Hello,

We fit out repair workshops and school craft rooms, and we need a pull-out work lamp that screws to the wall behind a bench. People pull the light to the job and push it away with one hand. We expect to sell 3,000 a year at a middle price.

Fully out, the centre of the light should be at least 950 mm from the wall. Pushed back with the arm level, nothing may stand more than 450 mm from the wall, or reach a shelf 200 mm above the centre of the fixing. The fixing goes on brick piers 150 mm wide. At any reach the arm should swing 70 degrees to each side and go 45 degrees up or down. The shade should tilt through 120 degrees. Moving the light in or out should take no more than 30 N, and it must stay where it is left. The whole lamp should weigh under 2.5 kg.

Supply is 230 V through NYM-J 3 x 1.5 cable, 8.5 mm thick, coming out of the wall or along it. We stock 5 W LED globe bulbs with the E27 cap. The bulb should sit well inside the shade. The switch must stay in one place wherever the light is, and no loop of cord may hang where tools catch it. The rooms are dry but dusty. The lamp must pass EN 60598.

Your maker would be a small lighting works. Its largest press is 63 tonnes, and it can pay for press tools only where a piece repeats in thousands or can't be shaped without one.

Regards

# The design

**Far out, yet flat against the wall**

The two distances decide the arm. The light must travel from inside 450 mm to 950 mm, under a shelf. I allow 55 mm for the root hinge and 63 mm from the head joint to the shade's axis, which leaves 832 mm of arm.

A two-link elbow arm needs links of 416 mm. Folded flat, its elbow stands 471 mm from the wall; folded upward, it hits the shelf; folded sideways, it sweeps the elbow across the bench each time the light moves. A telescope has room for tubes of about 240 mm, so with 50 mm overlaps it needs five, and its cord must take up the whole travel. A lazy-tongs arm closes to a short stack and moves straight in and out, so I take that.

I set the holes 80 mm apart in strips 16 mm wide. A 50 mm pitch needs ten diamonds and 30 pivots for the same reach, all with play. A 160 mm pitch needs three diamonds, but closed it uses 168 mm of the 200 mm under the shelf. At 80 mm, five diamonds bring the light to about 856 mm, too short. Six bring it to about 978 mm, with 18 pivots.

The strips close edge to edge at a slope of 5.9 degrees. They can crush a finger there, so a folding cloth sleeve must cover them; its bulk and drag, and whether the strips nip its folds, have to be tried. I stop the opening at 50 degrees, well short of dead centre, with a lug on the inner root link. At 60 degrees the last of the pull, with the arm raised, would take about 32 N. The root links are 92 mm long. At 80 mm they would lie almost flat when closed and leave less than 30 degrees of tilt before meeting the hinge seat.

**Holding a metre of arm with one nut**

At full level reach the head, about 0.42 kg centred 0.88 m out, gives 3.6 N m at the root bolt, and the arm, about 0.73 kg at 0.37 m, gives 2.6 N m. That makes 6.2 N m, and I want 1.3 times that, 8.1 N m.

Balance springs would have to follow both reach and tilt, so I use friction. Four phenolic discs, 30 mm across, lie between the root links and a steel leaf. With 900 N from an M6 bolt and wing nut they hold 4 x 0.25 x 900 N x 10.35 mm = 9.3 N m. The nut needs about 0.2 x 6 mm x 900 N = 1.1 N m, which fingers can give. The root links turn opposite ways as the arm extends, so the same nut also brakes the reach.

The swing axis is upright on the wall and carries no weight moment. The leaf wraps round a 5.92 mm pin between two lugs. A disc spring at each end presses a bronze washer on the leaf with 600 N, which gives the swing its drag.

**Strips and hollow pivots**

The mass limit leaves room for steel. Each diagonal is either one 2 mm strip or a pair of 1.5 mm strips outside it, all S355. Near the root a diagonal carries at most half the root moment, about 3.1 N m, at its middle hole. In the single strip, with its 10 mm hole, that is 3,100 / 64.5 = 48 MPa. Even at 9.3 N m, where the discs slip, it is 72 MPa, against 355 MPa at yield.

The pivots are eyelets with a 6.5 mm bore, and the cord weaves through twelve of them. It crosses on the pivot axes, so its runs along the arm keep their length and no loop hangs out. The sheathed flat cord is 5.2 mm wide and passes with 1.3 mm to spare. Each eyelet has a collar 3.6 mm long: 2 mm for the inner strip, 0.8 for a fibre washer and 0.8 for a wave washer. Rolling the ends over clamps the outer strips on the collar, so the washer sets the drag, not the press operator.

The wave washers press with 60 N. With 30 N the arm, nearly closed, would resist only about 4.5 N, while its weight at 45 degrees pulls with about 6 N, and it would creep. At 60 N each pivot drags with 2 x 0.2 x 60 N x 6.55 mm = 0.157 N m. For each radian of the strips' slope, the pivots' turns add up to about 34 radians nearly closed and 36 at the stop, the root discs add 1.7 and 7.5 N m, and the light travels 0.98 and 0.66 m. So the arm resists (34 x 0.157 + 1.7) / 0.98 = 7.2 N nearly closed, and (36 x 0.157 + 7.5) / 0.66 = 20 N at the stop.

**The wall end**

A beech block, 148 x 128 x 21 mm, fits the pier. A pocket and groove in its back take the house cable and a terminal strip, so the cup in front never has to come off. The cup is 1.2 mm steel and holds the switch and a cord grip. Such thin sheet shouldn't carry 9 N m, so a 5 mm steel spider under it takes the moment to three long wood screws through spacers.

**The head**

A 22 mm ball is gripped by two cheeks, which hinge on a bracket under the shade's neck. Two screws set the drag to 0.8 N m. The head's 4.1 N, acting less than 0.1 m away, asks for under 0.45 N m. The shade is 178 mm across and 177 mm long, and the bulb ends about 44 mm inside the mouth. Slots in the neck let warm air out.

**What is worth a tool**

The 30,000 outer and 15,000 inner links are blanked with all holes in one stroke, so the pitch can't wander. The 2 mm link has 464 mm of cut edge: 464 x 2 x 400 MPa = 370 kN, within the 63-tonne press. Tip links, outer root links and cheeks, 6,000 of each, also earn tools. The cup and the bracket need theirs for their shape. The inner root link, head link, leaf, seat, spider, strap, hanger and wing nut are laser cut, and bent where needed. The 12,000 friction discs are punched. The 54,000 eyelets and the spider's 9,000 spacers are cold headed in ductile C10C. The shade is spun from 1 mm 3003 aluminium, with a tapered neck that leaves the mandrel; its rim is rolled last. The ball stud and hinge pin are turned and the block is routed. The steel pieces made here are zinc plated, except the blackened eyelets.

Lampholder, bulb, switch, cord, grips, terminals, springs, washers and screws are bought.

**Order of assembly**

The ball stud is brazed to the head link before plating. The arm is stacked on its eyelets and they are rolled over. The discs are glued to the leaf, the arm is pushed in, and then the bolt and the leaf's rivet go in. Spider, cup and seat are riveted together. The leaf stands in the seat while a jig springs the lugs apart for springs and washers, and the pin follows. The wired head closes round the ball, the cord is woven down the arm, and the cup is screwed to the block.

**Check against the brief**

- Light 950 mm out: met, about 978 mm with the shade pointing down.
- Within 450 mm pushed back: met, about 410 mm with the shade pointing down and about 444 mm with it aimed some 45 degrees outward, where it stands out most. A shade 12 mm longer and 4 mm wider would reach 444 + (12 + 2) x 0.7 = 454 mm. All this is without the sleeve, whose folds may use up no more than the 6 mm left; to be tried.
- Under the shelf: met with the shade pointing down, about 140 mm above centre; missed with it aimed level or upward, when its rim would reach the shelf. Only a new, lower head link cures that, so I ask the buyer: may the shade be turned down first?
- 150 mm pier: met, 128 mm.
- Swing 70 degrees each way: met with the head in line with the arm, 82 closed, where the shade meets the wall soonest; missed with a head turned sideways, which can meet it before 70. I ask the same about turning it back.
- Tilt 45 degrees: met, 52 closed and more when extended.
- Shade through 120 degrees: about 125 closed, where the shade meets the arm soonest, and about 150 half out, both without the sleeve; to be tried with it on.
- 30 N to move: estimated 20 N at the stop, about 26 N with the arm raised, which leaves 4 N for the sleeve's drag; to be tested.
- Stays where left: met against creep by the sums above; missed by the sink and side give described below. The tightest corner is nearly closed at 45 degrees, with about 7.2 N of drag against a pull of about 6 N; friction varies, so this is to be tested.
- Under 2.5 kg: met, about 1.8 kg.
- House cable, E27 bulb, fixed switch, bulb inside the shade: met, with a groove 11 mm wide and 14 mm deep for the 8.5 mm cable, the switch on the fixed cup, and a G45 bulb 44 mm inside the mouth. I ask the buyer whether the stocked globes are G45.
- No hanging loop: met along the arm; short free bends of cord remain at the root hinge and at the ball, and the sleeve or a guide must keep tools off them.
- Dusty rooms: to be tested. Nothing is sealed, so dust can enter through the neck's slots and settle in the pivots.
- EN 60598: missed as long as the ball can turn round and round and twist the cord; the rest is to be tested. The cup is earthed; arm and head rely on the cord's sheath.
- Middle price: not costed; parts, tools and labour must be added up before release.

Some weak spots stay open. Flat strips give sideways, so at full reach the head moves up to an estimated 30 mm before the swing follows, and pivot play lets it sink by up to about 12 mm. Softer disc springs would lessen the first and closer collars the second; how far has to be worked out. The shade needs aiming again after each change of reach; I ask the buyer whether that will do. With the arm raised 45 degrees at mid reach, the shade stops about 30 degrees short of straight down. Only a head link with another crank, still to be worked out, would cure that, so I ask the buyer whether it matters. The ball itself has no stop against turning round and round, which would twist the cord; the shade meets the tip links in some poses only. That can bare a live wire against unearthed metal, so a stop must end the ball's turn short of a full circle; how it can do so at every lean of the head still has to be worked out. The model below has neither this stop nor the sleeve yet; both, and the buyer's answers, hold up its release. On a bench top the swing brake couldn't hold the arm, so this is a wall lamp only.

design.py (build123d, millimetres) builds the pieces and their assembly, and ends with product, the parts list, where each made piece names the folder of its shop programs. Its other words: bodies: what moves as one, the first standing still; joins: how the copies of a body hold; joints: a tree, each at 0 in the pose drawn; holds_by: the pair that keeps a setting, or hand, or load; stops: copies that meet at the end of a range; loops: pins that close a linkage; cables: drawn only; order: each copy with the way it comes from, and how far; show: about six seconds of the product at work; stands: false if it is held, hung or bolted down; mounted: what a wall, door or bench holds; yearly: how many are made in a year; spec: the ratings, loads, sizes and flows of such a product; turn: leaves its place by turning. Part 1 of 2:

FILE: design.py
"""Scissor-arm lamp: a spun shade on six riveted diamonds, hinged on a steel cup and a wooden block."""
from math import acos, asin, atan2, cos, degrees, hypot, radians, sin, sqrt, tan

from build123d import *


SHEET, PLATE, BEND_R = 1.5, 2, 2  # the two main steel gauges, and the inside radius of the jog's and the strap's bends
SHIM = 0.8  # fibre washers, friction discs, and the working height of the wave washers
M3_CLEAR, M4_CLEAR, M6_CLEAR, LOCK_T = 3.4, 4.5, 6.2, 0.8  # LOCK_T: an M3 lock washer

# Block and hanger
BLOCK_L, BLOCK_W, BLOCK_H, BLOCK_CORNER, BLOCK_EDGE = 148, 128, 21, 3, 1
FIX_X, FIX_Y, FIX_D, FIX_SINK = 55, 47, 4.5, 9  # countersunk holes for the wall screws
SPARE_YS, SPARE_D, SPARE_DEEP = (-37, -16, 14), 5, 10  # spare holes along the right edge
HANGER_W, HANGER_OUT, HANGER_IN, HANGER_EYE, HANGER_SLOT = 17, 21, 36, 9, 14
HANGER_SCREWS = (16, 28)  # from the block's end
HANGER_HOLE, HANGER_SINK = 3.8, 6
REBATE_L, REBATE_W, REBATE_R = HANGER_IN + 2, HANGER_W + 1, 3.5
PILOT, PILOT_DEEP, SMALL_PILOT, STRIP_PILOT, SMALL_DEEP = 2.8, 17, 2, 1.6, 13

# The supply is connected in a pocket in the block's back, so the cup stays on for good
POCKET_AT, POCKET_W, POCKET_L, POCKET_DEEP, POCKET_R = (6, 12), 32, 66, 14, 6
HOUSE_D, GROOVE_W = 8.5, 11  # NYM-J 3 x 1.5, out of the wall into the pocket, or along the wall through the groove
CLIP_AT, CLIP_D, CLIP_T, CLIP_REACH = (2, 33), 8, 1.2, 12
STRIP_AT, STRIP_PITCH, STRIP_WIRE_Z, STRIP_SEAT = (6, 2), 8, 3.4, 6.4
FEED_AT, FEED_D = (6, -16), 8  # the lamp's three wires come down through the pocket's floor
CLIP_SCREW, STRIP_SCREWS = (CLIP_AT[0] + CLIP_REACH, CLIP_AT[1]), [(STRIP_AT[0] + s * STRIP_PITCH / 2, STRIP_AT[1]) for s in (-1, 1)]

# Base cup
CUP_D, CUP_FLANGE, CUP_DEEP, CUP_T, CUP_R, CUP_FOOT_R = 93, 101, 15, 1.2, 4, 2.4
CUP_H = CUP_DEEP + CUP_T
CUP_SCREW_R, CUP_SCREW_AT = 35, 10  # three screws, evenly spaced from this angle
CUP_ANGLES = [CUP_SCREW_AT + a for a in (0, 120, 240)]
CUP_SCREWS = [(CUP_SCREW_R * cos(radians(a)), CUP_SCREW_R * sin(radians(a))) for a in CUP_ANGLES]
SPIDER_T, SPIDER_HUB, SPIDER_ARM, SPIDER_R = 5, 32, 14, 3  # backs the thin cup, and takes the arm's moment to the three screws and their spacers
SPACER_D, SPIGOT_D, SPIGOT_L, SPIGOT_TIGHT = 11, 7, 4, 0.1  # each spacer's knurled spigot is pressed into the spider
SKIRT_HOLE, SKIRT_HOLE_Z = 5, 7
SWITCH_AT, BUSH_AT = (-25, -16), (25, -16)
SWITCH_NECK, SWITCH_STROKE, BUSH_HOLE, BUSH_FLATS = 10, 3, 10, 9  # the cord grip in that hole
EARTH_AT, EARTH_D, TAG_L, TAG_T = (-7, 35), 3, 10.5, 0.3
CUP_TOP = BLOCK_H + CUP_H

# Swing hinge
LEAF_W, LEAF_L, LEAF_RIVET, LEAF_NECK = 32, 32, 11, 2
PIN_HOLE, PIN_PLAY, PIN_HEAD, PIN_HEAD_H, PIN_RIM, PIN_UP = 6, 0.08, 10, 2.5, 0.5, 18
PIN_LEAD, PIN_TAP, PIN_DRILL, PIN_SLOT, PIN_SLOT_DEEP = 0.3, 10, 13, 1.2, 1.4  # a screwdriver holds the pin by its slot
THRUST_T, SPRING_D, SPRING_T, SPRING_H = 0.5, 12.5, 0.7, 0.8  # at each end of the leaf a washer and a disc spring, 1 high when free: 600 N
SEAT_W, SEAT_T, SEAT_RIVETS, RIVET_D, RIVET_PLAY = 18, 2.5, 22, 3.5, 0.1
RIVETS = [(s * SEAT_RIVETS / 2, 0) for s in (-1, 1)]
SEAT_L = LEAF_W + 2 * (THRUST_T + SPRING_H + SEAT_T)
PIN_D, PIN_L = PIN_HOLE - PIN_PLAY, SEAT_L - 0.8  # short, so that its screw draws the lugs onto the springs
PIN_Z = CUP_TOP + PIN_UP
TONGUE_Y = PLATE / 2 + SHIM  # inner faces of the leaf's tongues and of the outer links
BARREL_R = PIN_HOLE / 2
LEAF_LEAN = degrees(acos((TONGUE_Y + 2 * SHEET) / hypot(BARREL_R + 2 * SHEET, LEAF_NECK)) - atan2(LEAF_NECK, BARREL_R + 2 * SHEET))
LEAF_FLAT = LEAF_L - (BARREL_R + 2 * SHEET) * sin(radians(LEAF_LEAN)) - LEAF_NECK * cos(radians(LEAF_LEAN))  # bolt to first bend

# Arm
PITCH, LINK_W, CROSSES, RISE = 80, 16, 5, 24
EYELET_D, EYELET_WALL, EYELET_FLANGE = 8, 0.75, 11
COLLAR_HOLE, COLLAR_PLAY = 10, 0.1  # the inner strips turn on the eyelets' collars
ROOT_L, ROOT_R, DISC_D = 92, 16, 30
OPEN, STOP_W, STOP_SIDE, STOP_HIGH = 50, 10, 10.5, 8  # a lug behind the inner root link ends the reach at this slope, well short of dead centre
JOG, JOG_FROM, JOG_ANGLE = SHEET + SHIM, 24, 8  # the outer root links step out round the leaf
CRANK_AT, CRANK, CRANK_R, BALL_REACH = 25, 10, 100, 68
WING_T, WING_HUB, WING_TIP, WING_AT = 5, 16, 11, 68
WING_SPAN = 58  # a little short, so that the wings pass the seat however the nut stands
BOLT_Z = PIN_Z + LEAF_L
SHUT = degrees(asin(LINK_W / PITCH)) / 2 + 0.1  # the strips meet edge to edge at this slope
SIDE, STEP = PITCH * cos(radians(RISE)), PITCH * sin(radians(RISE))
ROOT_LEAN, OPEN_LEAN, SHUT_LEAN = (degrees(asin(PITCH * cos(radians(slope)) / ROOT_L)) for slope in (RISE, OPEN, SHUT))  # of the root links, from upright
ROW_Z = [BOLT_Z + ROOT_L * cos(radians(ROOT_LEAN)) + 2 * STEP * k for k in range(CROSSES + 1)]
LEFT, RIGHT, MIDDLE = [(-SIDE, z) for z in ROW_Z], [(SIDE, z) for z in ROW_Z], [(0, z + STEP) for z in ROW_Z]
ARM_Y, ROOT_Y = TONGUE_Y + SHEET, TONGUE_Y + JOG + SHEET  # outer faces at the eyelets and at the bolt
STOP_MEET = radians(2 * OPEN_LEAN) + asin((ROOT_R - LINK_W / 2) / ROOT_L)  # radians from the inner root link to the outer one's edge
STOP_AT = (ROOT_R + (STOP_SIDE + BEND_R + PLATE) * cos(STOP_MEET)) / sin(STOP_MEET)

# Head joint
STUD_D, STUD_FROM, STUD_L = 10, 15, 28  # lengths from the ball's centre
BALL_D, STUD_NECK, STUD_SLOT, SLOT_W = 22, 7, 9, PLATE + 0.2
CHEEK_W, CHEEK_H, CHEEK_EAR, CHEEK_LOBE, CHEEK_WAIST = 42, 25, 6, 12, -1
SOCKET_HOLE, SOCKET_TOP, SOCKET_H = 10, 11, 3
CHEEK_SCREW_X, CHEEK_SCREW_Z, CHEEK_CORD_Z, CORD_HOLE = 16, 9.5, 15, 8  # a snap bush lines the cord's hole
KNUCKLE_PIN, KNUCKLE_PIN_L, KNUCKLE_PLAY, KNUCKLE_W, KNUCKLE_CURL, NOTCH_W, NOTCH_DEEP = 4, 40, 0.1, 10, 290, 10.5, 4
BRACKET_L, BRACKET_W, BRACKET_SCREWS, BRACKET_CORD = 36, 13, (-13, -3), 10  # holes and a second cord grip
CHEEK_Y = BALL_D / sqrt(2) - SOCKET_TOP / 2 - SOCKET_H  # the ball bears on the 45 degree walls of both sockets
KNUCKLE_Y = CHEEK_Y + PLATE + KNUCKLE_PIN / 2 + KNUCKLE_PLAY
BRACKET_Z = CHEEK_H + KNUCKLE_PIN / 2 + PLATE

# Shade
SHADE_T, BEAD, BEAD_ROLL = 1, 7, 290
DOME_ARCS = ((33, 120), (18, 150))  # sweep and radius, from the neck to the rim
NECK_R, NECK_L, NECK_TAPER, NECK_CORNER, NECK_BLEND, NECK_BACK = 28, 66, 7, 5, 2, 49
VENT_FROM, VENT_L, VENT_W, VENT_ANGLE = 19, 40, 5, 20
VENT_CORNER = 1.3  # the vents' corners keep the cutter's radius
AIM, YAW = 9, 9
STRAP_T, STRAP_W, STRAP_EYE, STRAP_AT, STRAP_END, STRAP_LIFT = 3, 12, 18, 22, 3, 0.65
NIPPLE_D, NIPPLE_FLATS, NIPPLE_PLAY, LOCK_SCREW_Z = 10, 8.8, 0.2, 3.5  # M10 x 1 lamp nipple: its flats are keyed in the strap, and the holder's lock screw bears on one
STRAP_Z = BRACKET_Z + SHADE_T + STRAP_LIFT  # its edges lie on the round wall, which the screws then press flat onto it
CORD_W, CORD_H, WIRE_D = 5.2, 3.2, 2.3  # sheathed flat twin cord H03VVH2-F 2 x 0.75, and single wires of 0.75 mm2
E27_D, E27_PITCH = 26.4, 3.63  # Edison screw E27, IEC 60061

UP, DOWN = (Align.CENTER, Align.CENTER, Align.MIN), (Align.CENTER, Align.CENTER, Align.MAX)


def polar(r, angle):
    return Vector(r * cos(radians(angle)), r * sin(radians(angle)))


def section(start, heading, t, *runs):
    """Section of bent sheet, t thick to the left of its path. A run is a length, or a bend (angle to the left, inside radius)."""
    at, edges = Vector(start), []
    ends = [Edge.make_line(at, at + polar(t, heading + 90))]
    for run in runs:
        if isinstance(run, tuple):
            angle, r = run
            way = 90 if angle > 0 else -90
            centre = at + polar(r + t * (angle > 0), heading + way)
            edges += [Edge.make_three_point_arc(*(centre + polar(side, heading - way + angle * f) for f in (0, 0.5, 1))) for side in (r, r + t)]
            heading += angle
            at = centre + polar(r + t * (angle > 0), heading - way)
        else:
            edges += [Edge.make_line(p, p + polar(run, heading)) for p in (at, at + polar(t, heading + 90))]
            at += polar(run, heading)
    return Face(Wire([*ends, *edges, Edge.make_line(at, at + polar(t, heading + 90))]))


def taper(length, r0, r1):
    """Two round ends, r0 at the origin and r1 at x = length, and their tangents."""
    normal = degrees(acos((r0 - r1) / length))
    with BuildSketch() as outline:
        with BuildLine():
            wide = CenterArc((0, 0), r0, normal, 360 - 2 * normal)
            tip = CenterArc((length, 0), r1, -normal, 2 * normal)
            Line(wide @ 1, tip @ 0)
            Line(tip @ 1, wide @ 0)
        make_face()
    return outline.sketch


def flatted(d, flats, at=(0, 0)):
    """A circle with two flats, which face y."""
    with BuildSketch() as outline:
        with Locations(at):
            Circle(d / 2)
            Rectangle(2 * d, flats, mode=Mode.INTERSECT)
    return outline.sketch


def make_block():
    with BuildPart() as block:
        with BuildSketch():
            RectangleRounded(BLOCK_L, BLOCK_W, BLOCK_CORNER)
        extrude(amount=BLOCK_H)
        chamfer(block.faces().sort_by(Axis.Z)[-1].edges(), BLOCK_EDGE)
        with Locations((0, 0, BLOCK_H)):
            with GridLocations(2 * FIX_X, 2 * FIX_Y, 2, 2):
                CounterSinkHole(FIX_D / 2, FIX_SINK / 2, counter_sink_angle=90)
            with Locations(*[(FIX_X, y) for y in SPARE_YS]):
                Hole(SPARE_D / 2, SPARE_DEEP)
            with Locations(FEED_AT):
                Hole(FEED_D / 2)
            with Locations(*CUP_SCREWS, CLIP_SCREW):
                Hole(PILOT / 2, PILOT_DEEP)
            with Locations(*STRIP_SCREWS):
                Hole(STRIP_PILOT / 2)
        with BuildSketch():  # pocket for the terminals, and groove to the far edge
            with Locations(POCKET_AT):
                RectangleRounded(POCKET_W, POCKET_L, POCKET_R)
            with Locations(CLIP_AT):
                Rectangle(GROOVE_W, BLOCK_W / 2, align=(Align.CENTER, Align.MIN))
        extrude(amount=POCKET_DEEP, mode=Mode.SUBTRACT)
        with BuildSketch():  # rebate for the hanger
            with Locations((-BLOCK_L / 2, 0)):
                RectangleRounded(2 * REBATE_L, REBATE_W, REBATE_R)
        extrude(amount=PLATE, mode=Mode.SUBTRACT)
        with Locations(*[(x - BLOCK_L / 2, 0) for x in HANGER_SCREWS]):
            Cylinder(SMALL_PILOT / 2, SMALL_DEEP, align=UP, mode=Mode.SUBTRACT)
    return block.part


def hanger_outline():
    with BuildSketch() as outline:
        with Locations(((HANGER_IN - HANGER_OUT) / 2, 0)):
            RectangleRounded(HANGER_IN + HANGER_OUT, HANGER_W, 2)
        with Locations((-HANGER_OUT / 2, 0)):
            SlotOverall(HANGER_SLOT, HANGER_EYE, mode=Mode.SUBTRACT)
    return outline.sketch


def make_hanger():
    with BuildPart() as hanger:
        extrude(hanger_outline(), PLATE)
        with Locations(*[Pos(x, 0) * Rot(180, 0, 0) for x in HANGER_SCREWS]):
            CounterSinkHole(HANGER_HOLE / 2, HANGER_SINK / 2, counter_sink_angle=90)
    return hanger.part


def cup_section(flange=CUP_FLANGE):
    wall = CUP_H - CUP_R - CUP_FOOT_R - CUP_T
    return section((0, CUP_DEEP), 0, CUP_T, CUP_D / 2 - CUP_R, (-90, CUP_R - CUP_T), wall, (90, CUP_FOOT_R), (flange - CUP_D) / 2 - CUP_FOOT_R)


CUP_HOLES = [*[(at, M4_CLEAR) for at in CUP_SCREWS], (SWITCH_AT, SWITCH_NECK + 0.2), (EARTH_AT, EARTH_D), *[(at, RIVET_D + RIVET_PLAY) for at in RIVETS]]


def make_cup():
    with BuildPart() as cup:
        revolve(Plane.XZ * cup_section())
        for at, d in CUP_HOLES:
            with Locations(at):
                Hole(d / 2)
        extrude(flatted(BUSH_HOLE, BUSH_FLATS, BUSH_AT), CUP_H, mode=Mode.SUBTRACT)
        with Locations(*[Pos(0, 0, SKIRT_HOLE_Z) * Rot(0, 0, a) * Rot(0, 90, 0) for a in (0, 90)]):
            Cylinder(SKIRT_HOLE / 2, CUP_FLANGE, mode=Mode.SUBTRACT)
    return cup.part


def spider_outline():
    with BuildSketch() as outline:
        Circle(SPIDER_HUB / 2)
        with PolarLocations(CUP_SCREW_R / 2, len(CUP_ANGLES), CUP_SCREW_AT):
            SlotCenterToCenter(CUP_SCREW_R, SPIDER_ARM)
        fillet(outline.vertices().group_by(lambda v: round(hypot(v.X, v.Y)))[0], SPIDER_R)
    return outline.sketch


SPIDER_HOLES = [*[(at, SPIGOT_D) for at in CUP_SCREWS], *[(at, RIVET_D + RIVET_PLAY) for at in RIVETS]]


def make_spider():
    with BuildPart() as spider:
        extrude(spider_outline(), SPIDER_T)
        for at, d in SPIDER_HOLES:
            with Locations(at):
                Hole(d / 2)
    return spider.part


def make_cup_spacer():
    """z = 0 is the shoulder that the spider stands on."""
    with BuildPart() as spacer:
        Cylinder(SPACER_D / 2, CUP_DEEP - SPIDER_T, align=DOWN)
        Cylinder((SPIGOT_D + SPIGOT_TIGHT) / 2, SPIGOT_L, align=UP)
        Hole(M4_CLEAR / 2)
    return spacer.part


SEAT_FLOOR, SEAT_LUG = SEAT_L - 4 * SEAT_T, PIN_UP - 2 * SEAT_T  # flats beside bends of one thickness; the lug's is up to the pin


def make_seat():
    lug, corner = SEAT_LUG + SEAT_W / 2, (90, SEAT_T)
    with BuildPart() as seat:
        extrude(Plane.XZ * section((-SEAT_L / 2, PIN_UP + SEAT_W / 2), -90, SEAT_T, lug, corner, SEAT_FLOOR, corner, lug), SEAT_W, both=True)
        with BuildSketch(Plane.YZ):
            SlotCenterToCenter(2 * PIN_UP, SEAT_W, rotation=90)
            with Locations((0, PIN_UP)):
                Circle(BARREL_R, mode=Mode.SUBTRACT)
        extrude(amount=SEAT_L, both=True, mode=Mode.INTERSECT)
        with Locations(*RIVETS):
            Hole((RIVET_D + RIVET_PLAY) / 2)
    return seat.part


def make_leaf():
    """One strip, wrapped round the hinge pin; its two tongues take the root of the arm."""
    tongue, neck = LEAF_FLAT + LEAF_W / 2, (-LEAF_LEAN, SHEET)
    with BuildPart() as leaf:
        wrap = section((-TONGUE_Y - SHEET, LEAF_L + LEAF_W / 2), -90, SHEET, tongue, neck, LEAF_NECK, (180 + 2 * LEAF_LEAN, BARREL_R), LEAF_NECK, neck, tongue)
        extrude(Plane.YZ * wrap, LEAF_W, both=True)
        with BuildSketch(Plane.XZ):
            SlotCenterToCenter(2 * LEAF_L, LEAF_W, rotation=90)
            for z, d in ((LEAF_L, M6_CLEAR), (LEAF_RIVET, RIVET_D + RIVET_PLAY)):
                with Locations((0, z)):
                    Circle(d / 2, mode=Mode.SUBTRACT)
        extrude(amount=LEAF_W, both=True, mode=Mode.INTERSECT)
    return leaf.part


def make_hinge_pin():
    with BuildPart() as pin:
        with BuildSketch(Plane.XZ):
            with BuildLine():
                Polyline((0, PIN_HEAD_H), (0, -PIN_L), (PIN_D / 2 - PIN_LEAD, -PIN_L), (PIN_D / 2, PIN_LEAD - PIN_L), (PIN_D / 2, 0), (PIN_HEAD / 2, 0), (PIN_HEAD / 2, PIN_RIM))
                TangentArc((0, PIN_HEAD_H), (PIN_HEAD / 2, PIN_RIM), tangent=(1, 0))
            make_face()
        revolve()
        with Locations((0, 0, -PIN_L)):  # tapped M4
            Cylinder(4 / 2, PIN_TAP, align=UP, mode=Mode.SUBTRACT)
            Cylinder(3.3 / 2, PIN_DRILL, align=UP, mode=Mode.SUBTRACT)
        with Locations((0, 0, PIN_HEAD_H)):
            Box(PIN_HEAD, PIN_SLOT, PIN_SLOT_DEEP, align=DOWN, mode=Mode.SUBTRACT)
    return pin.part


def link_outline(spans, hole):
    with BuildSketch() as outline:
        with Locations((spans * PITCH / 2, 0)):
            SlotCenterToCenter(spans * PITCH, LINK_W)
            with GridLocations(PITCH, 0, spans + 1, 1):
                Circle(hole / 2, mode=Mode.SUBTRACT)
    return outline.sketch


def flat(outline, t):
    with BuildPart() as piece:
        extrude(outline, t, dir=(0, 0, 1))
    return piece.part


def make_outer_link():
    return flat(link_outline(2, EYELET_D), SHEET)


def make_inner_link():
    return flat(link_outline(2, COLLAR_HOLE), PLATE)


def make_tip_link():
    return flat(link_outline(1, EYELET_D), SHEET)


def root_outline(hole, length=ROOT_L):
    with BuildSketch() as outline:
        add(taper(length, ROOT_R, LINK_W / 2))
        Circle(M6_CLEAR / 2, mode=Mode.SUBTRACT)
        with Locations((length, 0)):
            Circle(hole / 2, mode=Mode.SUBTRACT)
    return outline.sketch


def inner_root_outline(lug):
    with BuildSketch() as outline:
        add(root_outline(COLLAR_HOLE))
        with Locations((STOP_AT + STOP_W / 2, (PLATE - ROOT_R) / 2 - STOP_SIDE)):  # bend reliefs
            RectangleRounded(STOP_W + 2 * PLATE, ROOT_R, PLATE / 2, mode=Mode.SUBTRACT)
        with Locations((STOP_AT, 0)):
            Rectangle(STOP_W, lug, align=(Align.MIN, Align.MAX))
    return outline.sketch


def make_inner_root_link():
    """Its lug is bent back, into the way of the rear outer root link."""
    with BuildPart() as link:
        extrude(inner_root_outline(STOP_SIDE), PLATE, dir=(0, 0, 1))
        extrude(Plane.YZ.offset(STOP_AT) * section((-STOP_SIDE, PLATE), 180, PLATE, (90, BEND_R), STOP_HIGH - BEND_R - PLATE), STOP_W, dir=(1, 0, 0))
    return link.part


JOG_SLOPE = (JOG - (2 * BEND_R + SHEET) * (1 - cos(radians(JOG_ANGLE)))) / sin(radians(JOG_ANGLE))


def make_outer_root_link():
    with BuildPart() as link:
        step = section((-2 * ROOT_R, JOG), 0, SHEET, 2 * ROOT_R + JOG_FROM, (-JOG_ANGLE, BEND_R), JOG_SLOPE, (JOG_ANGLE, BEND_R), ROOT_L)
        extrude(Plane.XZ * step, 2 * ROOT_R, both=True)
        extrude(root_outline(EYELET_D), JOG + SHEET + 1, both=True, mode=Mode.INTERSECT)
    return link.part


def head_link_outline():
    """Straight over both holes, then cranked up and tapered to a tang for the ball stud."""
    knee, half = Vector(PITCH + CRANK_AT, 0), LINK_W / 2
    along = lambda s, side: knee + polar(s, -CRANK) + polar(side, 90 - CRANK)
    shoulder, end, mitre = BALL_REACH - STUD_L, BALL_REACH - STUD_L + STUD_SLOT, half * tan(radians(CRANK / 2))
    with BuildSketch() as outline:
        with BuildLine():
            Polyline((0, -half), knee + (-mitre, -half), along(shoulder, -STUD_D / 2), along(end, -STUD_D / 2 + 0.2),
                     along(end, STUD_D / 2 - 0.2), along(shoulder, STUD_D / 2), knee + (mitre, half), (0, half))
            CenterArc((0, 0), half, 90, 180)
        make_face()
        fillet(outline.vertices().sort_by_distance(knee)[:2], CRANK_R)
        with Locations((0, 0), (PITCH, 0)):
            Circle(COLLAR_HOLE / 2, mode=Mode.SUBTRACT)
    return outline.sketch


def make_head_link():
    return flat(head_link_outline(), PLATE)

def make_eyelet():
    """As set: its ends fill the holes of the two outer strips and are rolled over, which clamps the strips on its collar."""
    with BuildPart() as eyelet:
        Cylinder(EYELET_D / 2, 2 * ARM_Y)
        Cylinder((COLLAR_HOLE - COLLAR_PLAY) / 2, 2 * TONGUE_Y)
        with Locations((0, 0, ARM_Y), (0, 0, -ARM_Y - EYELET_WALL)):
            Cylinder(EYELET_FLANGE / 2, EYELET_WALL, align=UP)
        Hole(EYELET_D / 2 - EYELET_WALL)
        rims = eyelet.edges().filter_by(GeomType.CIRCLE).group_by(Axis.Z)
        fillet(rims[0] + rims[-1], 0.6 * EYELET_WALL)
    return eyelet.part


def make_friction_disc():
    return ring(M6_CLEAR, DISC_D, SHIM)


def wing_outline():
    with BuildSketch() as outline:
        Circle(WING_HUB / 2)
        SlotOverall(WING_SPAN, WING_TIP)
        fillet(outline.vertices().sort_by_distance((0, 0))[:4], 4)
    return outline.sketch


def make_wing_nut():
    with BuildPart() as nut:
        extrude(wing_outline(), WING_T)
        Hole(6 / 2)  # tapped M6
    return nut.part


STUD_ROOT = sqrt(BALL_D**2 - STUD_NECK**2) / 2  # where the neck leaves the ball

def make_ball_stud():
    with BuildPart() as stud:
        Sphere(BALL_D / 2)
        with BuildSketch(Plane.XZ):
            Polygon((0, 0), (0, -STUD_L), (STUD_D / 2, -STUD_L), (STUD_D / 2, -STUD_FROM), (STUD_NECK / 2, (STUD_D - STUD_NECK) / 2 - STUD_FROM), (STUD_NECK / 2, 0), align=None)
        revolve()
        with Locations((0, 0, -STUD_L)):
            Box(BALL_D, SLOT_W, STUD_SLOT, align=UP, mode=Mode.SUBTRACT)
    return stud.part


def cheek_outline(top):
    with BuildSketch() as outline:
        Polygon((-CHEEK_W / 2, top), (-CHEEK_W / 2, CHEEK_EAR), (-CHEEK_LOBE + 1, CHEEK_WAIST), (CHEEK_LOBE - 1, CHEEK_WAIST), (CHEEK_W / 2, CHEEK_EAR), (CHEEK_W / 2, top), align=None)
        Circle(CHEEK_LOBE)
        fillet(outline.vertices().filter_by_position(Axis.Y, CHEEK_WAIST, CHEEK_EAR + 0.1), 4)
        with Locations((0, CHEEK_H - NOTCH_DEEP)):
            Rectangle(NOTCH_W, top, align=(Align.CENTER, Align.MIN), mode=Mode.SUBTRACT)
        for at, d in (((0, 0), SOCKET_HOLE), ((0, CHEEK_CORD_Z), CORD_HOLE), *[((s * CHEEK_SCREW_X, CHEEK_SCREW_Z), M4_CLEAR) for s in (-1, 1)]):
            with Locations(at):
                Circle(d / 2, mode=Mode.SUBTRACT)
    return outline.sketch


def make_cheek():
    """Hangs from the bracket by two curled knuckles; the embossed socket takes the ball."""
    with BuildPart() as cheek:
        extrude(Plane.YZ * section((-CHEEK_H, 0), 0, PLATE, 2 * CHEEK_H, (KNUCKLE_CURL, KNUCKLE_PIN / 2 + KNUCKLE_PLAY)), CHEEK_W, both=True)
        for z, mode in ((PLATE, Mode.ADD), (0, Mode.SUBTRACT)):
            with Locations((0, 0, z)):
                Cone(SOCKET_TOP / 2 + SOCKET_H, SOCKET_TOP / 2, SOCKET_H, align=UP, mode=mode)
        extrude(cheek_outline(2 * CHEEK_H), CHEEK_H, both=True, mode=Mode.INTERSECT)
    return cheek.part


def bracket_outline(tab):
    with BuildSketch() as outline:
        RectangleRounded(BRACKET_L, BRACKET_W, 2)
        Rectangle(KNUCKLE_W, 2 * tab)
        with Locations(*[(x, 0) for x in BRACKET_SCREWS]):
            Circle(M3_CLEAR / 2, mode=Mode.SUBTRACT)
        add(flatted(BUSH_HOLE, BUSH_FLATS, (BRACKET_CORD, 0)), mode=Mode.SUBTRACT)
    return outline.sketch


def make_bracket():
    """z = 0 lies on the neck; a knuckle on each side grips the grooved middle of a cheek's pin."""
    with BuildPart() as bracket:
        extrude(bracket_outline(KNUCKLE_Y), PLATE)
        extrude(Plane.YZ * section((KNUCKLE_Y, 0), 0, PLATE, (KNUCKLE_CURL, KNUCKLE_PIN / 2)), KNUCKLE_W / 2, both=True)
        mirror(about=Plane.XZ)
    return bracket.part


SHADE_WALL = [NECK_R - NECK_CORNER * tan(radians(45 - NECK_TAPER / 2)), (90 - NECK_TAPER, NECK_CORNER - SHADE_T), NECK_L,
              (NECK_TAPER - sum(sweep for sweep, _ in DOME_ARCS), NECK_BLEND), *[(sweep, r - SHADE_T) for sweep, r in DOME_ARCS]]
SHADE_RIM = [(-BEAD_ROLL, BEAD / 2 - SHADE_T)]


def on_neck(along, turn=0):
    """A place on the outside of the neck, z outward and x toward the mouth; turn 0 is the bracket's side."""
    return Rot(0, 0, turn) * Pos(NECK_R, 0, 0) * Rot(0, NECK_TAPER + 90, 0) * Rot(0, 0, 180) * Pos(along, 0, 0)


VENT_TURNS = [side + s * VENT_ANGLE for side in (90, 270) for s in (-1, 1)]
NECK_HOLES = [*[(x, M3_CLEAR) for x in BRACKET_SCREWS], (BRACKET_CORD, BUSH_HOLE + 2)]


def make_shade(rim=SHADE_RIM):
    """Neck, dome and rolled rim in one; z runs from the neck's end to the mouth."""
    with BuildPart() as shade:
        revolve(Plane.YZ * section((0, 0), 0, SHADE_T, *SHADE_WALL, *rim))
        with BuildSketch(*[on_neck(VENT_FROM + VENT_L / 2, turn) for turn in VENT_TURNS]):
            RectangleRounded(VENT_L, VENT_W, VENT_CORNER)
        extrude(amount=2 * SHADE_T, both=True, mode=Mode.SUBTRACT)
        for x, d in NECK_HOLES:
            with Locations(on_neck(NECK_BACK + x)):
                Cylinder(d / 2, 4 * SHADE_T, mode=Mode.SUBTRACT)
    return shade.part


STRAP_BEND = 90 - NECK_TAPER
STRAP_DROP = NECK_R + STRAP_AT * tan(radians(NECK_TAPER)) - (STRAP_Z - BRACKET_Z) / cos(radians(NECK_TAPER))  # axis to the heel
STRAP_HEEL = (BEND_R + STRAP_T) * tan(radians(STRAP_BEND / 2))
STRAP_FOOT = NECK_BACK + STRAP_END - STRAP_AT / cos(radians(NECK_TAPER)) + (STRAP_Z - BRACKET_Z) * tan(radians(NECK_TAPER)) - STRAP_HEEL


def strap_outline(length):
    with BuildSketch() as outline:
        Circle(STRAP_EYE / 2)
        Rectangle(length, STRAP_W, align=(Align.MIN, Align.CENTER))
        fillet(outline.vertices().sort_by(Axis.X)[:2], 2)
        add(flatted(NIPPLE_D + NIPPLE_PLAY, NIPPLE_FLATS + NIPPLE_PLAY), mode=Mode.SUBTRACT)
    return outline.sketch


def make_strap():
    """Carries the lampholder on the shade's axis, and is the nut plate of the bracket's screws."""
    with BuildPart() as strap:
        extrude(Plane.XZ * section((-STRAP_EYE, 0), 0, STRAP_T, STRAP_EYE + STRAP_DROP - STRAP_HEEL, (STRAP_BEND, BEND_R), STRAP_FOOT), STRAP_EYE, both=True)
        extrude(strap_outline(2 * NECK_R), 2 * NECK_BACK, both=True, mode=Mode.INTERSECT)
        with Locations(*[Pos(0, 0, -STRAP_AT) * on_neck(NECK_BACK + x) for x in BRACKET_SCREWS]):
            Hole(3 / 2, 10)  # tapped M3
    return strap.part


# Bought parts, drawn by their outside only

def ring(bore, d, h):
    with BuildPart() as part:
        Cylinder(d / 2, h, align=UP)
        Hole(bore / 2)
    return part.part


def turned(*points):
    with BuildPart() as part:
        with BuildSketch(Plane.XZ):
            Polygon(*points, align=None)
        revolve()
    return part.part


def nut(d, flats, h):
    with BuildPart() as part:
        with BuildSketch():
            RegularPolygon(flats / 2, 6, major_radius=False)
            Circle(d / 2, mode=Mode.SUBTRACT)
        extrude(amount=h)
    return part.part


def screw(d, length, head, high, cross=False):
    """Pan head, slotted or with a cross recess."""
    with BuildPart() as part:
        Cylinder(head / 2, high, align=UP)
        fillet(part.edges().sort_by(Axis.Z)[-1], 0.6 * high)
        Cylinder(d / 2, length, align=DOWN)
        with Locations(*[Pos(0, 0, high) * Rot(0, 0, a) for a in (0, 90)[:1 + cross]]):
            Box(d if cross else head, d / 4, high, mode=Mode.SUBTRACT)
    return part.part


def solid_rivet(d, grip):
    with BuildPart() as part:
        with BuildSketch(Plane.XZ):
            with BuildLine():
                TangentArc((0, 0.6 * d), (0.875 * d, 0), tangent=(1, 0))
                Polyline((0.875 * d, 0), (d / 2, 0), (d / 2, -grip), (0.875 * d, -grip))
                TangentArc((0, -grip - 0.6 * d), (0.875 * d, -grip), tangent=(1, 0))
                Line((0, 0.6 * d), (0, -grip - 0.6 * d))
            make_face()
        revolve()
    return part.part


def make_wave_washer():
    """Three waves in strip of 0.25, at its working height."""
    rise = (SHIM - 0.25) / 2
    rims = [Edge.make_spline([polar(r, a) + (0, 0, rise + rise * cos(radians(3 * a))) for a in range(0, 360, 10)], periodic=True) for r in (5.1, 8)]
    with BuildPart() as washer:
        extrude(Face.make_surface_from_curves(*rims), 0.25, dir=(0, 0, 1))
    return washer.part


def make_disc_spring():
    """As pressed."""
    return turned((SPRING_D / 2, 0), (SPRING_D / 2, SPRING_T), (M6_CLEAR / 2, SPRING_H), (M6_CLEAR / 2, SPRING_H - SPRING_T))


def make_switch_body():
    with BuildPart() as body:
        with Locations((0, 0, -CUP_T)):
            Box(12, 22, 11, align=DOWN)
            Cylinder(SWITCH_NECK / 2, 12, align=UP)
        with Locations((0, 0, 12 - CUP_T)):
            Hole(3.1, 11)
    return body.part


def make_switch_ring():
    with BuildPart() as part:
        Cone(7.5, 6.5, 7, align=UP)
        fillet(part.edges().sort_by(Axis.Z)[-1], 1)
        Hole(SWITCH_NECK / 2)
    return part.part


def make_switch_button():
    with BuildPart() as button:
        with Locations((0, 0, 1 - CUP_T + SWITCH_STROKE)):
            Cylinder(3, 16, align=UP)
        fillet(button.edges().sort_by(Axis.Z)[-1], 1.5)
    return button.part


def make_cord_bush():
    r, neck = BUSH_HOLE / 2, -2.1
    with BuildPart() as bush:
        add(turned((0, 5.6), (5.7, 5.6), (6.5, 4.8), (6.5, 0), (r - 0.1, 0), (r - 0.1, neck), (r + 0.5, neck), (r - 0.9, -8.4), (0, -8.4)))
        with BuildSketch():  # ridges in this passage bend and grip the cord
            SlotOverall(CORD_W + 0.2, CORD_H + 0.2)
        extrude(amount=9, both=True, mode=Mode.SUBTRACT)
        with Locations((0, -BUSH_FLATS / 2 - 0.9), (0, BUSH_FLATS / 2 + 0.9)):
            Box(12, 2, 9, align=DOWN, mode=Mode.SUBTRACT)
        Box(14, 11.4, 20, mode=Mode.INTERSECT)
    return bush.part


def make_cheek_bush():
    r, neck = CORD_HOLE / 2, -PLATE - 0.1
    return turned((3.4, 0.8), (4.75, 0.8), (4.75, 0), (r - 0.1, 0), (r - 0.1, neck), (r + 0.3, neck), (r - 0.3, neck - 1.5), (3, neck - 1.5), (3, 0.4))


def make_terminal_strip():
    with BuildPart() as strip:
        Box(21, 5.1, 2.5, align=UP)
        with GridLocations(STRIP_PITCH, 0, 3, 1):
            Box(STRIP_PITCH - 1, 16.5, STRIP_SEAT, align=UP)
            with Locations((0, -4.2), (0, 4.2)):
                Cylinder(3, 13, align=UP)
                with Locations((0, 0, 13)):
                    Hole(2.2, 2)
            with Locations(Pos(0, 0, STRIP_WIRE_Z) * Rot(90, 0, 0)):
                Hole(1.4)
        with GridLocations(STRIP_PITCH, 0, 2, 1):
            Hole(2.7 / 2)
    return strip.part


def make_cable_clip():
    with BuildPart() as clip:
        extrude(Plane.XZ * section((CLIP_REACH + 5, CLIP_T), 180, CLIP_T, CLIP_REACH + 5, (-292, CLIP_D / 2), (112, 0.5), 11.7), 5, both=True)
        with Locations((CLIP_REACH, 0)):
            Hole(2.2)
    return clip.part


def make_earth_tag():
    with BuildPart() as tag:
        extrude(taper(TAG_L, 2.75, 1.5), TAG_T)
        Hole(1.6)
        with Locations((TAG_L, 0)):
            Hole(0.7)
    return tag.part


def make_nipple():
    with BuildPart() as nipple:
        extrude(flatted(NIPPLE_D, NIPPLE_FLATS), 15)
        Hole(7.5 / 2)
    return nipple.part


def make_lock_screw():
    with BuildPart() as part:
        Cylinder(3 / 2, 4, align=DOWN)
        with BuildSketch():
            RegularPolygon(1.5 / 2, 6, major_radius=False)
        extrude(amount=-2, mode=Mode.SUBTRACT)
    return part.part


def make_holder_body():
    with BuildPart() as body:
        with BuildSketch(Plane.XZ):
            with BuildLine():
                Polyline((22, 16), (22, 28), (20, 28), (20, 60), (17, 60), (17, 52), (13.85, 52), (13.85, 28.5), (0, 28.5), (0, 10), (5, 10), (5, 0), (8, 0), (8, 7))
                RadiusArc((8, 7), (22, 16), -20)
            make_face()
        revolve()
        with Locations(Pos(0, 0, LOCK_SCREW_Z) * Rot(90, 0, 0)):
            Cylinder(3 / 2, 9, align=UP, mode=Mode.SUBTRACT)
    return body.part


def make_holder_contacts():
    return Pos(0, 0, 32.5) * ring(E27_D, 27.6, 19.5) + Pos(0, 0, 28.5) * Cylinder(3.5, 1.5, align=UP)


def make_bulb_cap():
    return turned((0, 0), (4, 0), (10.5, 4), (E27_D / 2, 6), (E27_D / 2, 23), (0, 23))


def make_bulb_housing():
    return turned((0, 23), (14.5, 23), (15.5, 32), (19.9, 45), (0, 45))


def make_bulb_globe():
    with BuildPart() as globe:
        with Locations((0, 0, 55.5)):
            Sphere(22.5)
            Sphere(21.3, mode=Mode.SUBTRACT)
        split(bisect_by=Plane.XY.offset(45))
    return globe.part


def facing(at, y, angle=0):
    """In the plane of the arm, z toward the front and x along angle."""
    return Pos(at[0], y, at[1]) * Rot(90, 0, 0) * Rot(0, 0, angle)


def point(place, x=0, y=0, z=0):
    return list((place * Pos(x, y, z)).position)


def way(place, x, y, z):
    return list((place * Pos(x, y, z)).position - place.position)


FLIP = Rot(180, 0, 0)
BOLT = (0, BOLT_Z)
CUP = Pos(0, 0, CUP_TOP)
HEAD_LINK = facing(RIGHT[-1], PLATE / 2, 180 - RISE)
STUD = HEAD_LINK * Pos(PITCH + CRANK_AT, 0, PLATE / 2) * Rot(0, 0, -CRANK) * Pos(BALL_REACH, 0, 0) * Rot(0, 90, 0) * Rot(0, 0, 90)
HEAD = Pos(STUD.position) * Rot(0, 0, -YAW) * Rot(0, NECK_TAPER - AIM, 0)
SHADE = HEAD * Pos(-NECK_BACK, 0, BRACKET_Z) * Rot(0, 90 - NECK_TAPER, 0) * Pos(-NECK_R, 0, 0)
HOLDER = SHADE * Pos(0, 0, STRAP_AT + STRAP_T)
EARTH = CUP * Pos(*EARTH_AT, -CUP_T) * FLIP
UNDER_BRACKET = [HEAD * Pos(x, 0, BRACKET_Z - PLATE) * FLIP for x in BRACKET_SCREWS]
BULB = HOLDER * Pos(0, 0, 30)
PIVOTS = [at for level in zip(LEFT, MIDDLE, RIGHT) for at in level]

if __name__ == "__main__":
    outer, inner, tip, root, disc, cheek = make_outer_link(), make_inner_link(), make_tip_link(), make_outer_root_link(), make_friction_disc(), make_cheek()
    eyelet, fibre, wave, thrust, spring = make_eyelet(), ring(10.2, LINK_W, SHIM), make_wave_washer(), ring(PIN_HOLE, 12, THRUST_T), make_disc_spring()
    cup_screw, hanger_screw = screw(4, 30, 8, 2.8), turned((0, 0), (3, 0), (1.5, -1.5), (1.5, -12), (0, -12))
    cheek_screw, cheek_nut, bracket_screw, strip_screw = screw(4, 25, 8, 2.4), nut(4, 7, 3.2) + ring(4, 6.6, 5), screw(3, 8, 5.6, 2.4, True), screw(2.2, 13, 4.2, 1.8, True)
    seat_rivet, knuckle_pin = solid_rivet(RIVET_D, SEAT_T + CUP_T + SPIDER_T), Cylinder(KNUCKLE_PIN / 2, KNUCKLE_PIN_L, align=UP)
    cup_spacer, grip, lock = make_cup_spacer(), make_cord_bush(), ring(3.1, 6.2, LOCK_T)
    assembly = Compound(children=[
        make_block(),  # Block-1
        Pos(-BLOCK_L / 2, 0, 0) * make_hanger(),  # Hanger-1
        *[Pos(x - BLOCK_L / 2, 0, 0) * FLIP * hanger_screw for x in HANGER_SCREWS],  # Hanger screw
        Pos(0, 0, BLOCK_H) * make_cup(),  # Cup-1
        Pos(0, 0, BLOCK_H + CUP_DEEP - SPIDER_T) * make_spider(),  # Spider-1
        *[CUP * Pos(at) * Rot(0, 0, 100) * cup_screw for at in CUP_SCREWS],  # Cup screw
        *[Pos(*at, BLOCK_H + CUP_DEEP - SPIDER_T) * cup_spacer for at in CUP_SCREWS],  # Cup spacer
        CUP * Pos(SWITCH_AT) * make_switch_body(),  # Switch body-1
        CUP * Pos(SWITCH_AT) * make_switch_button(),  # Switch button-1
        CUP * Pos(SWITCH_AT) * make_switch_ring(),  # Switch ring-1
        *[place * grip for place in (CUP * Pos(BUSH_AT), HEAD * Pos(BRACKET_CORD, 0, BRACKET_Z - PLATE) * FLIP)],  # Cord bush
        CUP * Pos(EARTH_AT) * FLIP * Cylinder(EARTH_D / 2, 8, align=UP),  # Earth stud-1
        EARTH * make_earth_tag(),  # Earth tag-1
        *[place * lock for place in (EARTH * Pos(0, 0, TAG_T), *UNDER_BRACKET)],  # Lock washer
        EARTH * Pos(0, 0, TAG_T + LOCK_T) * nut(EARTH_D, 5.5, 2.4),  # Earth nut-1
        Pos(*STRIP_AT, POCKET_DEEP) * FLIP * make_terminal_strip(),  # Terminal strip-1
        *[Pos(*at, POCKET_DEEP - STRIP_SEAT) * FLIP * strip_screw for at in STRIP_SCREWS],  # Strip screw
        Pos(*CLIP_AT, POCKET_DEEP) * FLIP * make_cable_clip(),  # Cable clip-1
        Pos(*CLIP_SCREW, POCKET_DEEP - 2.6) * FLIP * screw(3.5, 9.5, 7, 2.6, True),  # Clip screw-1
        CUP * make_seat(),  # Seat-1
        *[CUP * Pos(*at, SEAT_T) * seat_rivet for at in RIVETS],  # Seat rivet
        Pos(SEAT_L / 2, 0, PIN_Z) * Rot(0, 90, 0) * make_hinge_pin(),  # Hinge pin-1
        Pos(-SEAT_L / 2, 0, PIN_Z) * Rot(0, -90, 0) * screw(4, 8, 8, 2.4),  # Hinge screw-1
        *[Pos(s * LEAF_W / 2, 0, PIN_Z) * Rot(0, s * 90, 0) * thrust for s in (-1, 1)],  # Hinge washer
        *[Pos(s * (SEAT_L / 2 - SEAT_T), 0, PIN_Z) * Rot(0, -s * 90, 0) * spring for s in (-1, 1)],  # Disc spring
        Pos(0, 0, PIN_Z) * make_leaf(),  # Leaf-1
        facing((0, PIN_Z + LEAF_RIVET), -ARM_Y) * solid_rivet(RIVET_D, 2 * ARM_Y),  # Leaf rivet-1
        facing((0, PIN_Z + LEAF_RIVET), TONGUE_Y) * ring(RIVET_D + 0.2, 7, 2 * TONGUE_Y),  # Leaf spacer-1
        *[facing(BOLT, y) * disc for y in (-ARM_Y, -PLATE / 2, TONGUE_Y, ARM_Y + SHIM)],  # Friction disc
        facing(BOLT, -ROOT_Y, -25) * screw(6, 22, 12, 3.6),  # Clamp bolt-1
        facing(BOLT, ROOT_Y) * FLIP * ring(6.4, 17, 3),  # Clamp washer-1
        facing(BOLT, ROOT_Y + 3) * FLIP * ring(6.1, 11.8, 1.6),  # Spring washer-1
        facing(BOLT, ROOT_Y + 4.6, WING_AT) * FLIP * make_wing_nut(),  # Wing nut-1
        facing(BOLT, -TONGUE_Y, 90 - ROOT_LEAN) * root,  # Outer root link-1
        facing(BOLT, TONGUE_Y, 90 - ROOT_LEAN) * FLIP * root,  # Outer root link-2
        facing(BOLT, PLATE / 2, 90 + ROOT_LEAN) * make_inner_root_link(),  # Inner root link-1
        *[facing(at, y, RISE) * outer for at in LEFT[:-1] for y in (-TONGUE_Y, ARM_Y)],  # Outer link
        *[facing(at, PLATE / 2, 180 - RISE) * inner for at in RIGHT[:-1]],  # Inner link
        *[facing(LEFT[-1], y, RISE) * tip for y in (-TONGUE_Y, ARM_Y)],  # Tip link
        HEAD_LINK * make_head_link(),  # Head link-1
        *[facing(at, 0) * eyelet for at in PIVOTS],  # Eyelet
        *[facing(at, -PLATE / 2) * fibre for at in PIVOTS],  # Fibre washer
        *[facing(at, TONGUE_Y) * wave for at in PIVOTS],  # Wave washer
        STUD * make_ball_stud(),  # Ball stud-1
        *[HEAD * Rot(0, 0, a) * facing((0, 0), -CHEEK_Y) * cheek for a in (0, 180)],  # Cheek
        *[HEAD * facing((x, CHEEK_SCREW_Z), -CHEEK_Y - PLATE, a) * cheek_screw for x, a in ((-CHEEK_SCREW_X, -40), (CHEEK_SCREW_X, 100))],  # Cheek screw
        *[HEAD * facing((x, CHEEK_SCREW_Z), CHEEK_Y + PLATE) * FLIP * cheek_nut for x in (-CHEEK_SCREW_X, CHEEK_SCREW_X)],  # Cheek nut

        *[HEAD * Pos(-KNUCKLE_PIN_L / 2, y, CHEEK_H) * Rot(0, 90, 0) * knuckle_pin for y in (-KNUCKLE_Y, KNUCKLE_Y)],  # Knuckle pin
        HEAD * Pos(0, 0, BRACKET_Z) * FLIP * make_bracket(),  # Bracket-1
        *[place * Pos(0, 0, LOCK_T) * bracket_screw for place in UNDER_BRACKET],  # Bracket screw
        HEAD * facing((0, CHEEK_CORD_Z), -CHEEK_Y - PLATE) * make_cheek_bush(),  # Cheek bush-1
        SHADE * make_shade(),  # Shade-1
        SHADE * Pos(0, 0, STRAP_AT) * make_strap(),  # Strap-1
        HOLDER * Pos(0, 0, -7) * make_nipple(),  # Nipple-1
        HOLDER * Pos(0, 0, -STRAP_T) * FLIP * nut(10, 14, 3),  # Nipple nut-1
        HOLDER * make_holder_body(),  # Holder body-1
        HOLDER * make_holder_contacts(),  # Holder contacts-1
        HOLDER * Pos(0, -NIPPLE_FLATS / 2 - 4, LOCK_SCREW_Z) * Rot(90, 0, 0) * make_lock_screw(),  # Lock screw-1
        BULB * make_bulb_cap(),  # Bulb cap-1
        BULB * make_bulb_housing(),  # Bulb housing-1
        BULB * make_bulb_globe(),  # Bulb globe-1
    ])


def made(folder, material="structural steel S355", finish="zinc steel", **more):  # in sheet S355MC, the grade for cold forming
    return {"folder": folder, "material": material, "finish": finish, **more}

def bought(name, material="zinc steel", finish="zinc steel", **more):
    return {"bought": name, "material": material, "finish": finish, **more}


def thread(male, d, pitch, z0, z1):
    return [{"male": male, "d": d, "pitch": pitch, "from": [0, 0, z0], "to": [0, 0, z1]}]


def copies(name, numbers):
    return [f"{name}-{n}" for n in ([*range(1, numbers + 1)] if isinstance(numbers, int) else numbers)]


def pivot(at):
    """The eyelet at that place, and its two washers."""
    return [f"{name}-{PIVOTS.index(at) + 1}" for name in ("Eyelet", "Fibre washer", "Wave washer")]


def drag(at, k):
    """No pivot holds the reach alone: all 18 drag together, with the root clamp."""
    return [pivot(at)[2], INNER[k]]


def hinge(name, on, moves, at, **more):
    return {"name": name, "type": "hinge", "on": on, "moves": moves, "at": [at[0], 0, at[1]], "axis": [0, 1, 0], **more}


# The arm, level by level from the root: a pair of outer strips with its eyelets, and the inner strip between them
LEVELS = range(CROSSES + 2)
OUTER = [copies("Outer root link", 2), *[copies("Outer link", (2 * k - 1, 2 * k)) for k in LEVELS[1:-1]], copies("Tip link", 2)]
INNER = ["Inner root link-1", *copies("Inner link", CROSSES), "Head link-1"]
EYES = [[RIGHT[0]], *[[LEFT[k - 1], MIDDLE[k - 1], RIGHT[k]] for k in LEVELS[1:-1]], [LEFT[-1], MIDDLE[-1]]]
REACH = [round(2 * (ROOT_LEAN - lean), 2) for lean in (SHUT_LEAN, OPEN_LEAN)]
TILT, TURN = (-59.5, 61.5), (-130, 144)
SWING = (-91.5, 104)  # on a wall the shade meets the wall first, at about 85 each way


def cord(half):
    """One half of the flat cord, from the grip in the cup into the lampholder. It is sheathed all that way, so arm and head are double insulated and need no earth."""
    out, here, upward, along_x = ARM_Y + 3, Location(), (0, 0, 1), (1, 0, 0)

    def node(body, place, at, along, side):
        wide = Vector(along).cross(Vector(side)).cross(Vector(along)).normalized()
        return [body, point(place, *(Vector(at) + wide * half * (CORD_W - CORD_H) / 2)), way(place, *along)]

    through = lambda k, at, y: node(f"outer {k}", here, (at[0], 0, at[1]), (0, y, 0), upward)

    def beside(body, a, b, y):
        run = Vector(b[0] - a[0], 0, b[1] - a[1])
        return [node(body, here, Vector(a[0], y, a[1]) + run * f, run.normalized(), upward) for f in (0.13, 0.87)]

    path = [node("frame", CUP, (*BUSH_AT, z), upward, along_x) for z in (-8, 6)]
    path += [node("leaf", here, (29, -19, BOLT_Z), (-0.2, 0.1, 1), along_x), node("inner 0", here, (-6, -10, BOLT_Z + 26), (-1, 0.1, 0.5), upward), beside("inner 0", BOLT, LEFT[0], -out)[1]]
    for k in LEVELS[1:]:
        path += [through(k, LEFT[k - 1], 1), *beside(f"outer {k}", LEFT[k - 1], MIDDLE[k - 1], out), through(k, MIDDLE[k - 1], -1)]
        path += beside(f"inner {k}", MIDDLE[k - 1], (-SIDE, MIDDLE[k - 1][1] + STEP), -out)[:2 if k <= CROSSES else 1]
    path += [node(f"inner {CROSSES + 1}", STUD, (4, 10, -STUD_L), (-0.1, 0.3, 1), (-1, 0, 0)), node("head", HEAD, (3, -17, 6), (-0.4, 0, 1), along_x),
             node("head", HEAD, (0, -CHEEK_Y - 1, CHEEK_CORD_Z), (0, 1, 0), along_x), *[node("head", HEAD, (BRACKET_CORD, 0, BRACKET_Z + z), upward, along_x) for z in (-7, 5)]]
    return path + [node("head", HOLDER, *turn) for turn in (((23, 14, 24), (-0.3, 0.6, -1), (0, 1, 0.6)), ((2, 19, -6), (-0.3, -0.1, -1), (-1, 0, 0)),
                                                            ((0, 9, -18), (0, -1, 0), (-1, 0, 0)), ((0, 0, -7), upward, (-1, 0, 0)), ((0, 0, 10), upward, (-1, 0, 0)))]


def under(x, y, z, *direction):
    return ["frame", [x, y, BLOCK_H + z], list(direction)]


def pole(k, end):
    """Where a wire enters the terminal strip: live, neutral and earth from the left."""
    return ["frame", [STRIP_AT[0] + (k - 1) * STRIP_PITCH, STRIP_AT[1] + 6 * end, POCKET_DEEP - STRIP_WIRE_Z], [0, -1, 0]]


def tail(k):
    """From a pole of the terminal strip up into the cup."""
    return [pole(k, -1), under(FEED_AT[0] + (k - 1) * WIRE_D, FEED_AT[1], -3, 0, 0, 1)]


def in_clip(x, y):
    return ["frame", [CLIP_AT[0] + x, y, POCKET_DEEP - CLIP_T - CLIP_D / 2], [0, -1, 0]]


SWITCH, HOLDER_NAME, BULB_NAME = "latching push switch for lamps, M10 neck, 250 V 2 A", "E27 lampholder with M10x1 entry, 250 V 4 A", "E27 LED bulb G45, 230 V 4.9 W, 470 lm"
CREAM = "#ddd0ae plastic"
FRONT, BACK, ABOVE, BELOW = [0, -1, 0], [0, 1, 0], [0, 0, 1], [0, 0, -1]
put = lambda names, side=None, travel=30: {"put": names, **({"from": side, "travel": travel} if side else {})}

product = {
    "name": "Scissor-arm lamp",
    "yearly": 3000,
    "pieces": {
        "Block": made("block", "beech", "walnut"),  # oiled with a walnut stain
        "Hanger": made("hanger", "steel DC01"),
        "Cup": made("cup", "steel DC01"),
        "Spider": made("spider"),
        "Cup spacer": made("cup_spacer", "cold-heading steel C10C"),
        "Seat": made("seat"),
        "Leaf": made("leaf"),
        "Hinge pin": made("hinge_pin", "free-cutting steel 11SMnPb30", threads=thread(False, 4, 0.7, -PIN_L, PIN_TAP - PIN_L)),
        "Friction disc": made("friction_disc", "phenolic laminate", "brown plastic"),
        "Wing nut": made("wing_nut", "mild steel S235", threads=thread(False, 6, 1, 0, WING_T)),
        "Outer root link": made("outer_root_link"),
        "Inner root link": made("inner_root_link"),
        "Outer link": made("outer_link"),
        "Inner link": made("inner_link"),
        "Tip link": made("tip_link"),
        "Head link": made("head_link"),
        "Eyelet": made("eyelet", "cold-heading steel C10C", "blackened steel", set=True),
        "Ball stud": made("ball_stud"),
        "Cheek": made("cheek"),
        "Bracket": made("bracket"),
        "Strap": made("strap", "steel DC01"),
        "Shade": made("shade", "aluminium 3003-H14", "#6f7675 paint", inside="aluminium"),
        "Hanger screw": {"bought": "WOOD 3x12"},
        "Cup screw": bought("slotted round head wood screw DIN 96 4x30", "steel", "blackened steel", threads=thread(True, 4, -1.8, -10, -30)),
        "Clip screw": {"bought": "TAPPING 3.5x9.5"},
        "Strip screw": {"bought": "TAPPING 2.2x13"},
        "Switch body": bought(SWITCH, "pa6", "#e6e0cc plastic", threads=thread(True, SWITCH_NECK, 1, -CUP_T, 10)),
        "Switch ring": bought(SWITCH, "pa6", "#e6e0cc plastic", threads=thread(False, SWITCH_NECK, 1, 0, 7)),
        "Switch button": bought(SWITCH, "pa6", "white plastic"),
        "Cord bush": bought("strain relief bushing, hole 10 x 9, flat cord 5.4 x 3.4", "pa6", "#e6e0cc plastic"),
        "Earth stud": {"bought": "STUD M3x8"},
        "Earth tag": bought("solder tag M3, straight", "brass", "tin"),
        "Earth nut": {"bought": "ISO4032 M3"},
        "Lock washer": bought("spring lock washer M3, DIN 127 B, 3.1 x 6.2 x 0.8", "spring steel"),
        "Terminal strip": bought("terminal strip, 3 poles, 2.5 mm2, 450 V, 24 A", "pa6", "white plastic"),
        "Cable clip": bought("nylon P-clip 8 mm, 10 wide, M4, black", "pa6", "black plastic", flexible=True),
        "Seat rivet": {"bought": "RIVET 3.5x8.7"},
        "Hinge screw": bought("slotted pan head screw ISO 1580 M4x8, with nylon locking patch", threads=thread(True, 4, 0.7, 0, -8)),
        "Hinge washer": bought("phosphor bronze shim washer 6 x 12 x 0.5", "phosphor bronze", "bronze"),
        "Disc spring": bought("disc spring DIN 2093 A, 12.5 x 6.2 x 0.7, 660 N", "spring steel", "blackened steel"),
        "Leaf rivet": {"bought": "RIVET 3.5x6.6"},
        "Leaf spacer": bought("steel round spacer M3.5 x 3.6, plain, outside 7"),
        "Clamp bolt": bought("slotted pan head screw DIN 85 M6x22", threads=thread(True, 6, 1, 0, -22)),
        "Clamp washer": bought("thick washer DIN 7349 M6, 6.4 x 17 x 3"),
        "Spring washer": bought("spring lock washer M6, DIN 127 B, 6.1 x 11.8 x 1.6", "spring steel"),
        "Fibre washer": bought("phenolic fibre washer 10.2 x 16 x 0.8", "phenolic laminate", "black plastic"),
        "Wave washer": bought("wave spring washer 10 x 16 x 0.25, for 10 mm shaft, 60 N", "spring steel", "blackened steel", flexible=True),
        "Cheek screw": bought("slotted pan head screw ISO 1580 M4x25", threads=thread(True, 4, 0.7, 0, -25)),
        "Cheek nut": {"bought": "ISO10511 M4"},  # self-locking: the cheeks are drawn only until the ball drags
        "Knuckle pin": bought("grooved pin ISO 8742 4 x 40, grooved in its middle third"),
        "Bracket screw": {"bought": "ISO7045 M3x8"},
        "Cheek bush": bought("nylon snap bushing, hole 8, bore 6, panel 2", "pa6", "grey plastic"),
        "Nipple": bought("threaded lamp tube M10x1 x 15 with two flats, zinc plated steel", threads=thread(True, 10, 1, 0, 15)),
        "Nipple nut": bought("thin panel nut M10x1, hexagon 14, 3 thick, brass", "brass", "nickel", threads=thread(False, 10, 1, 0, 3)),
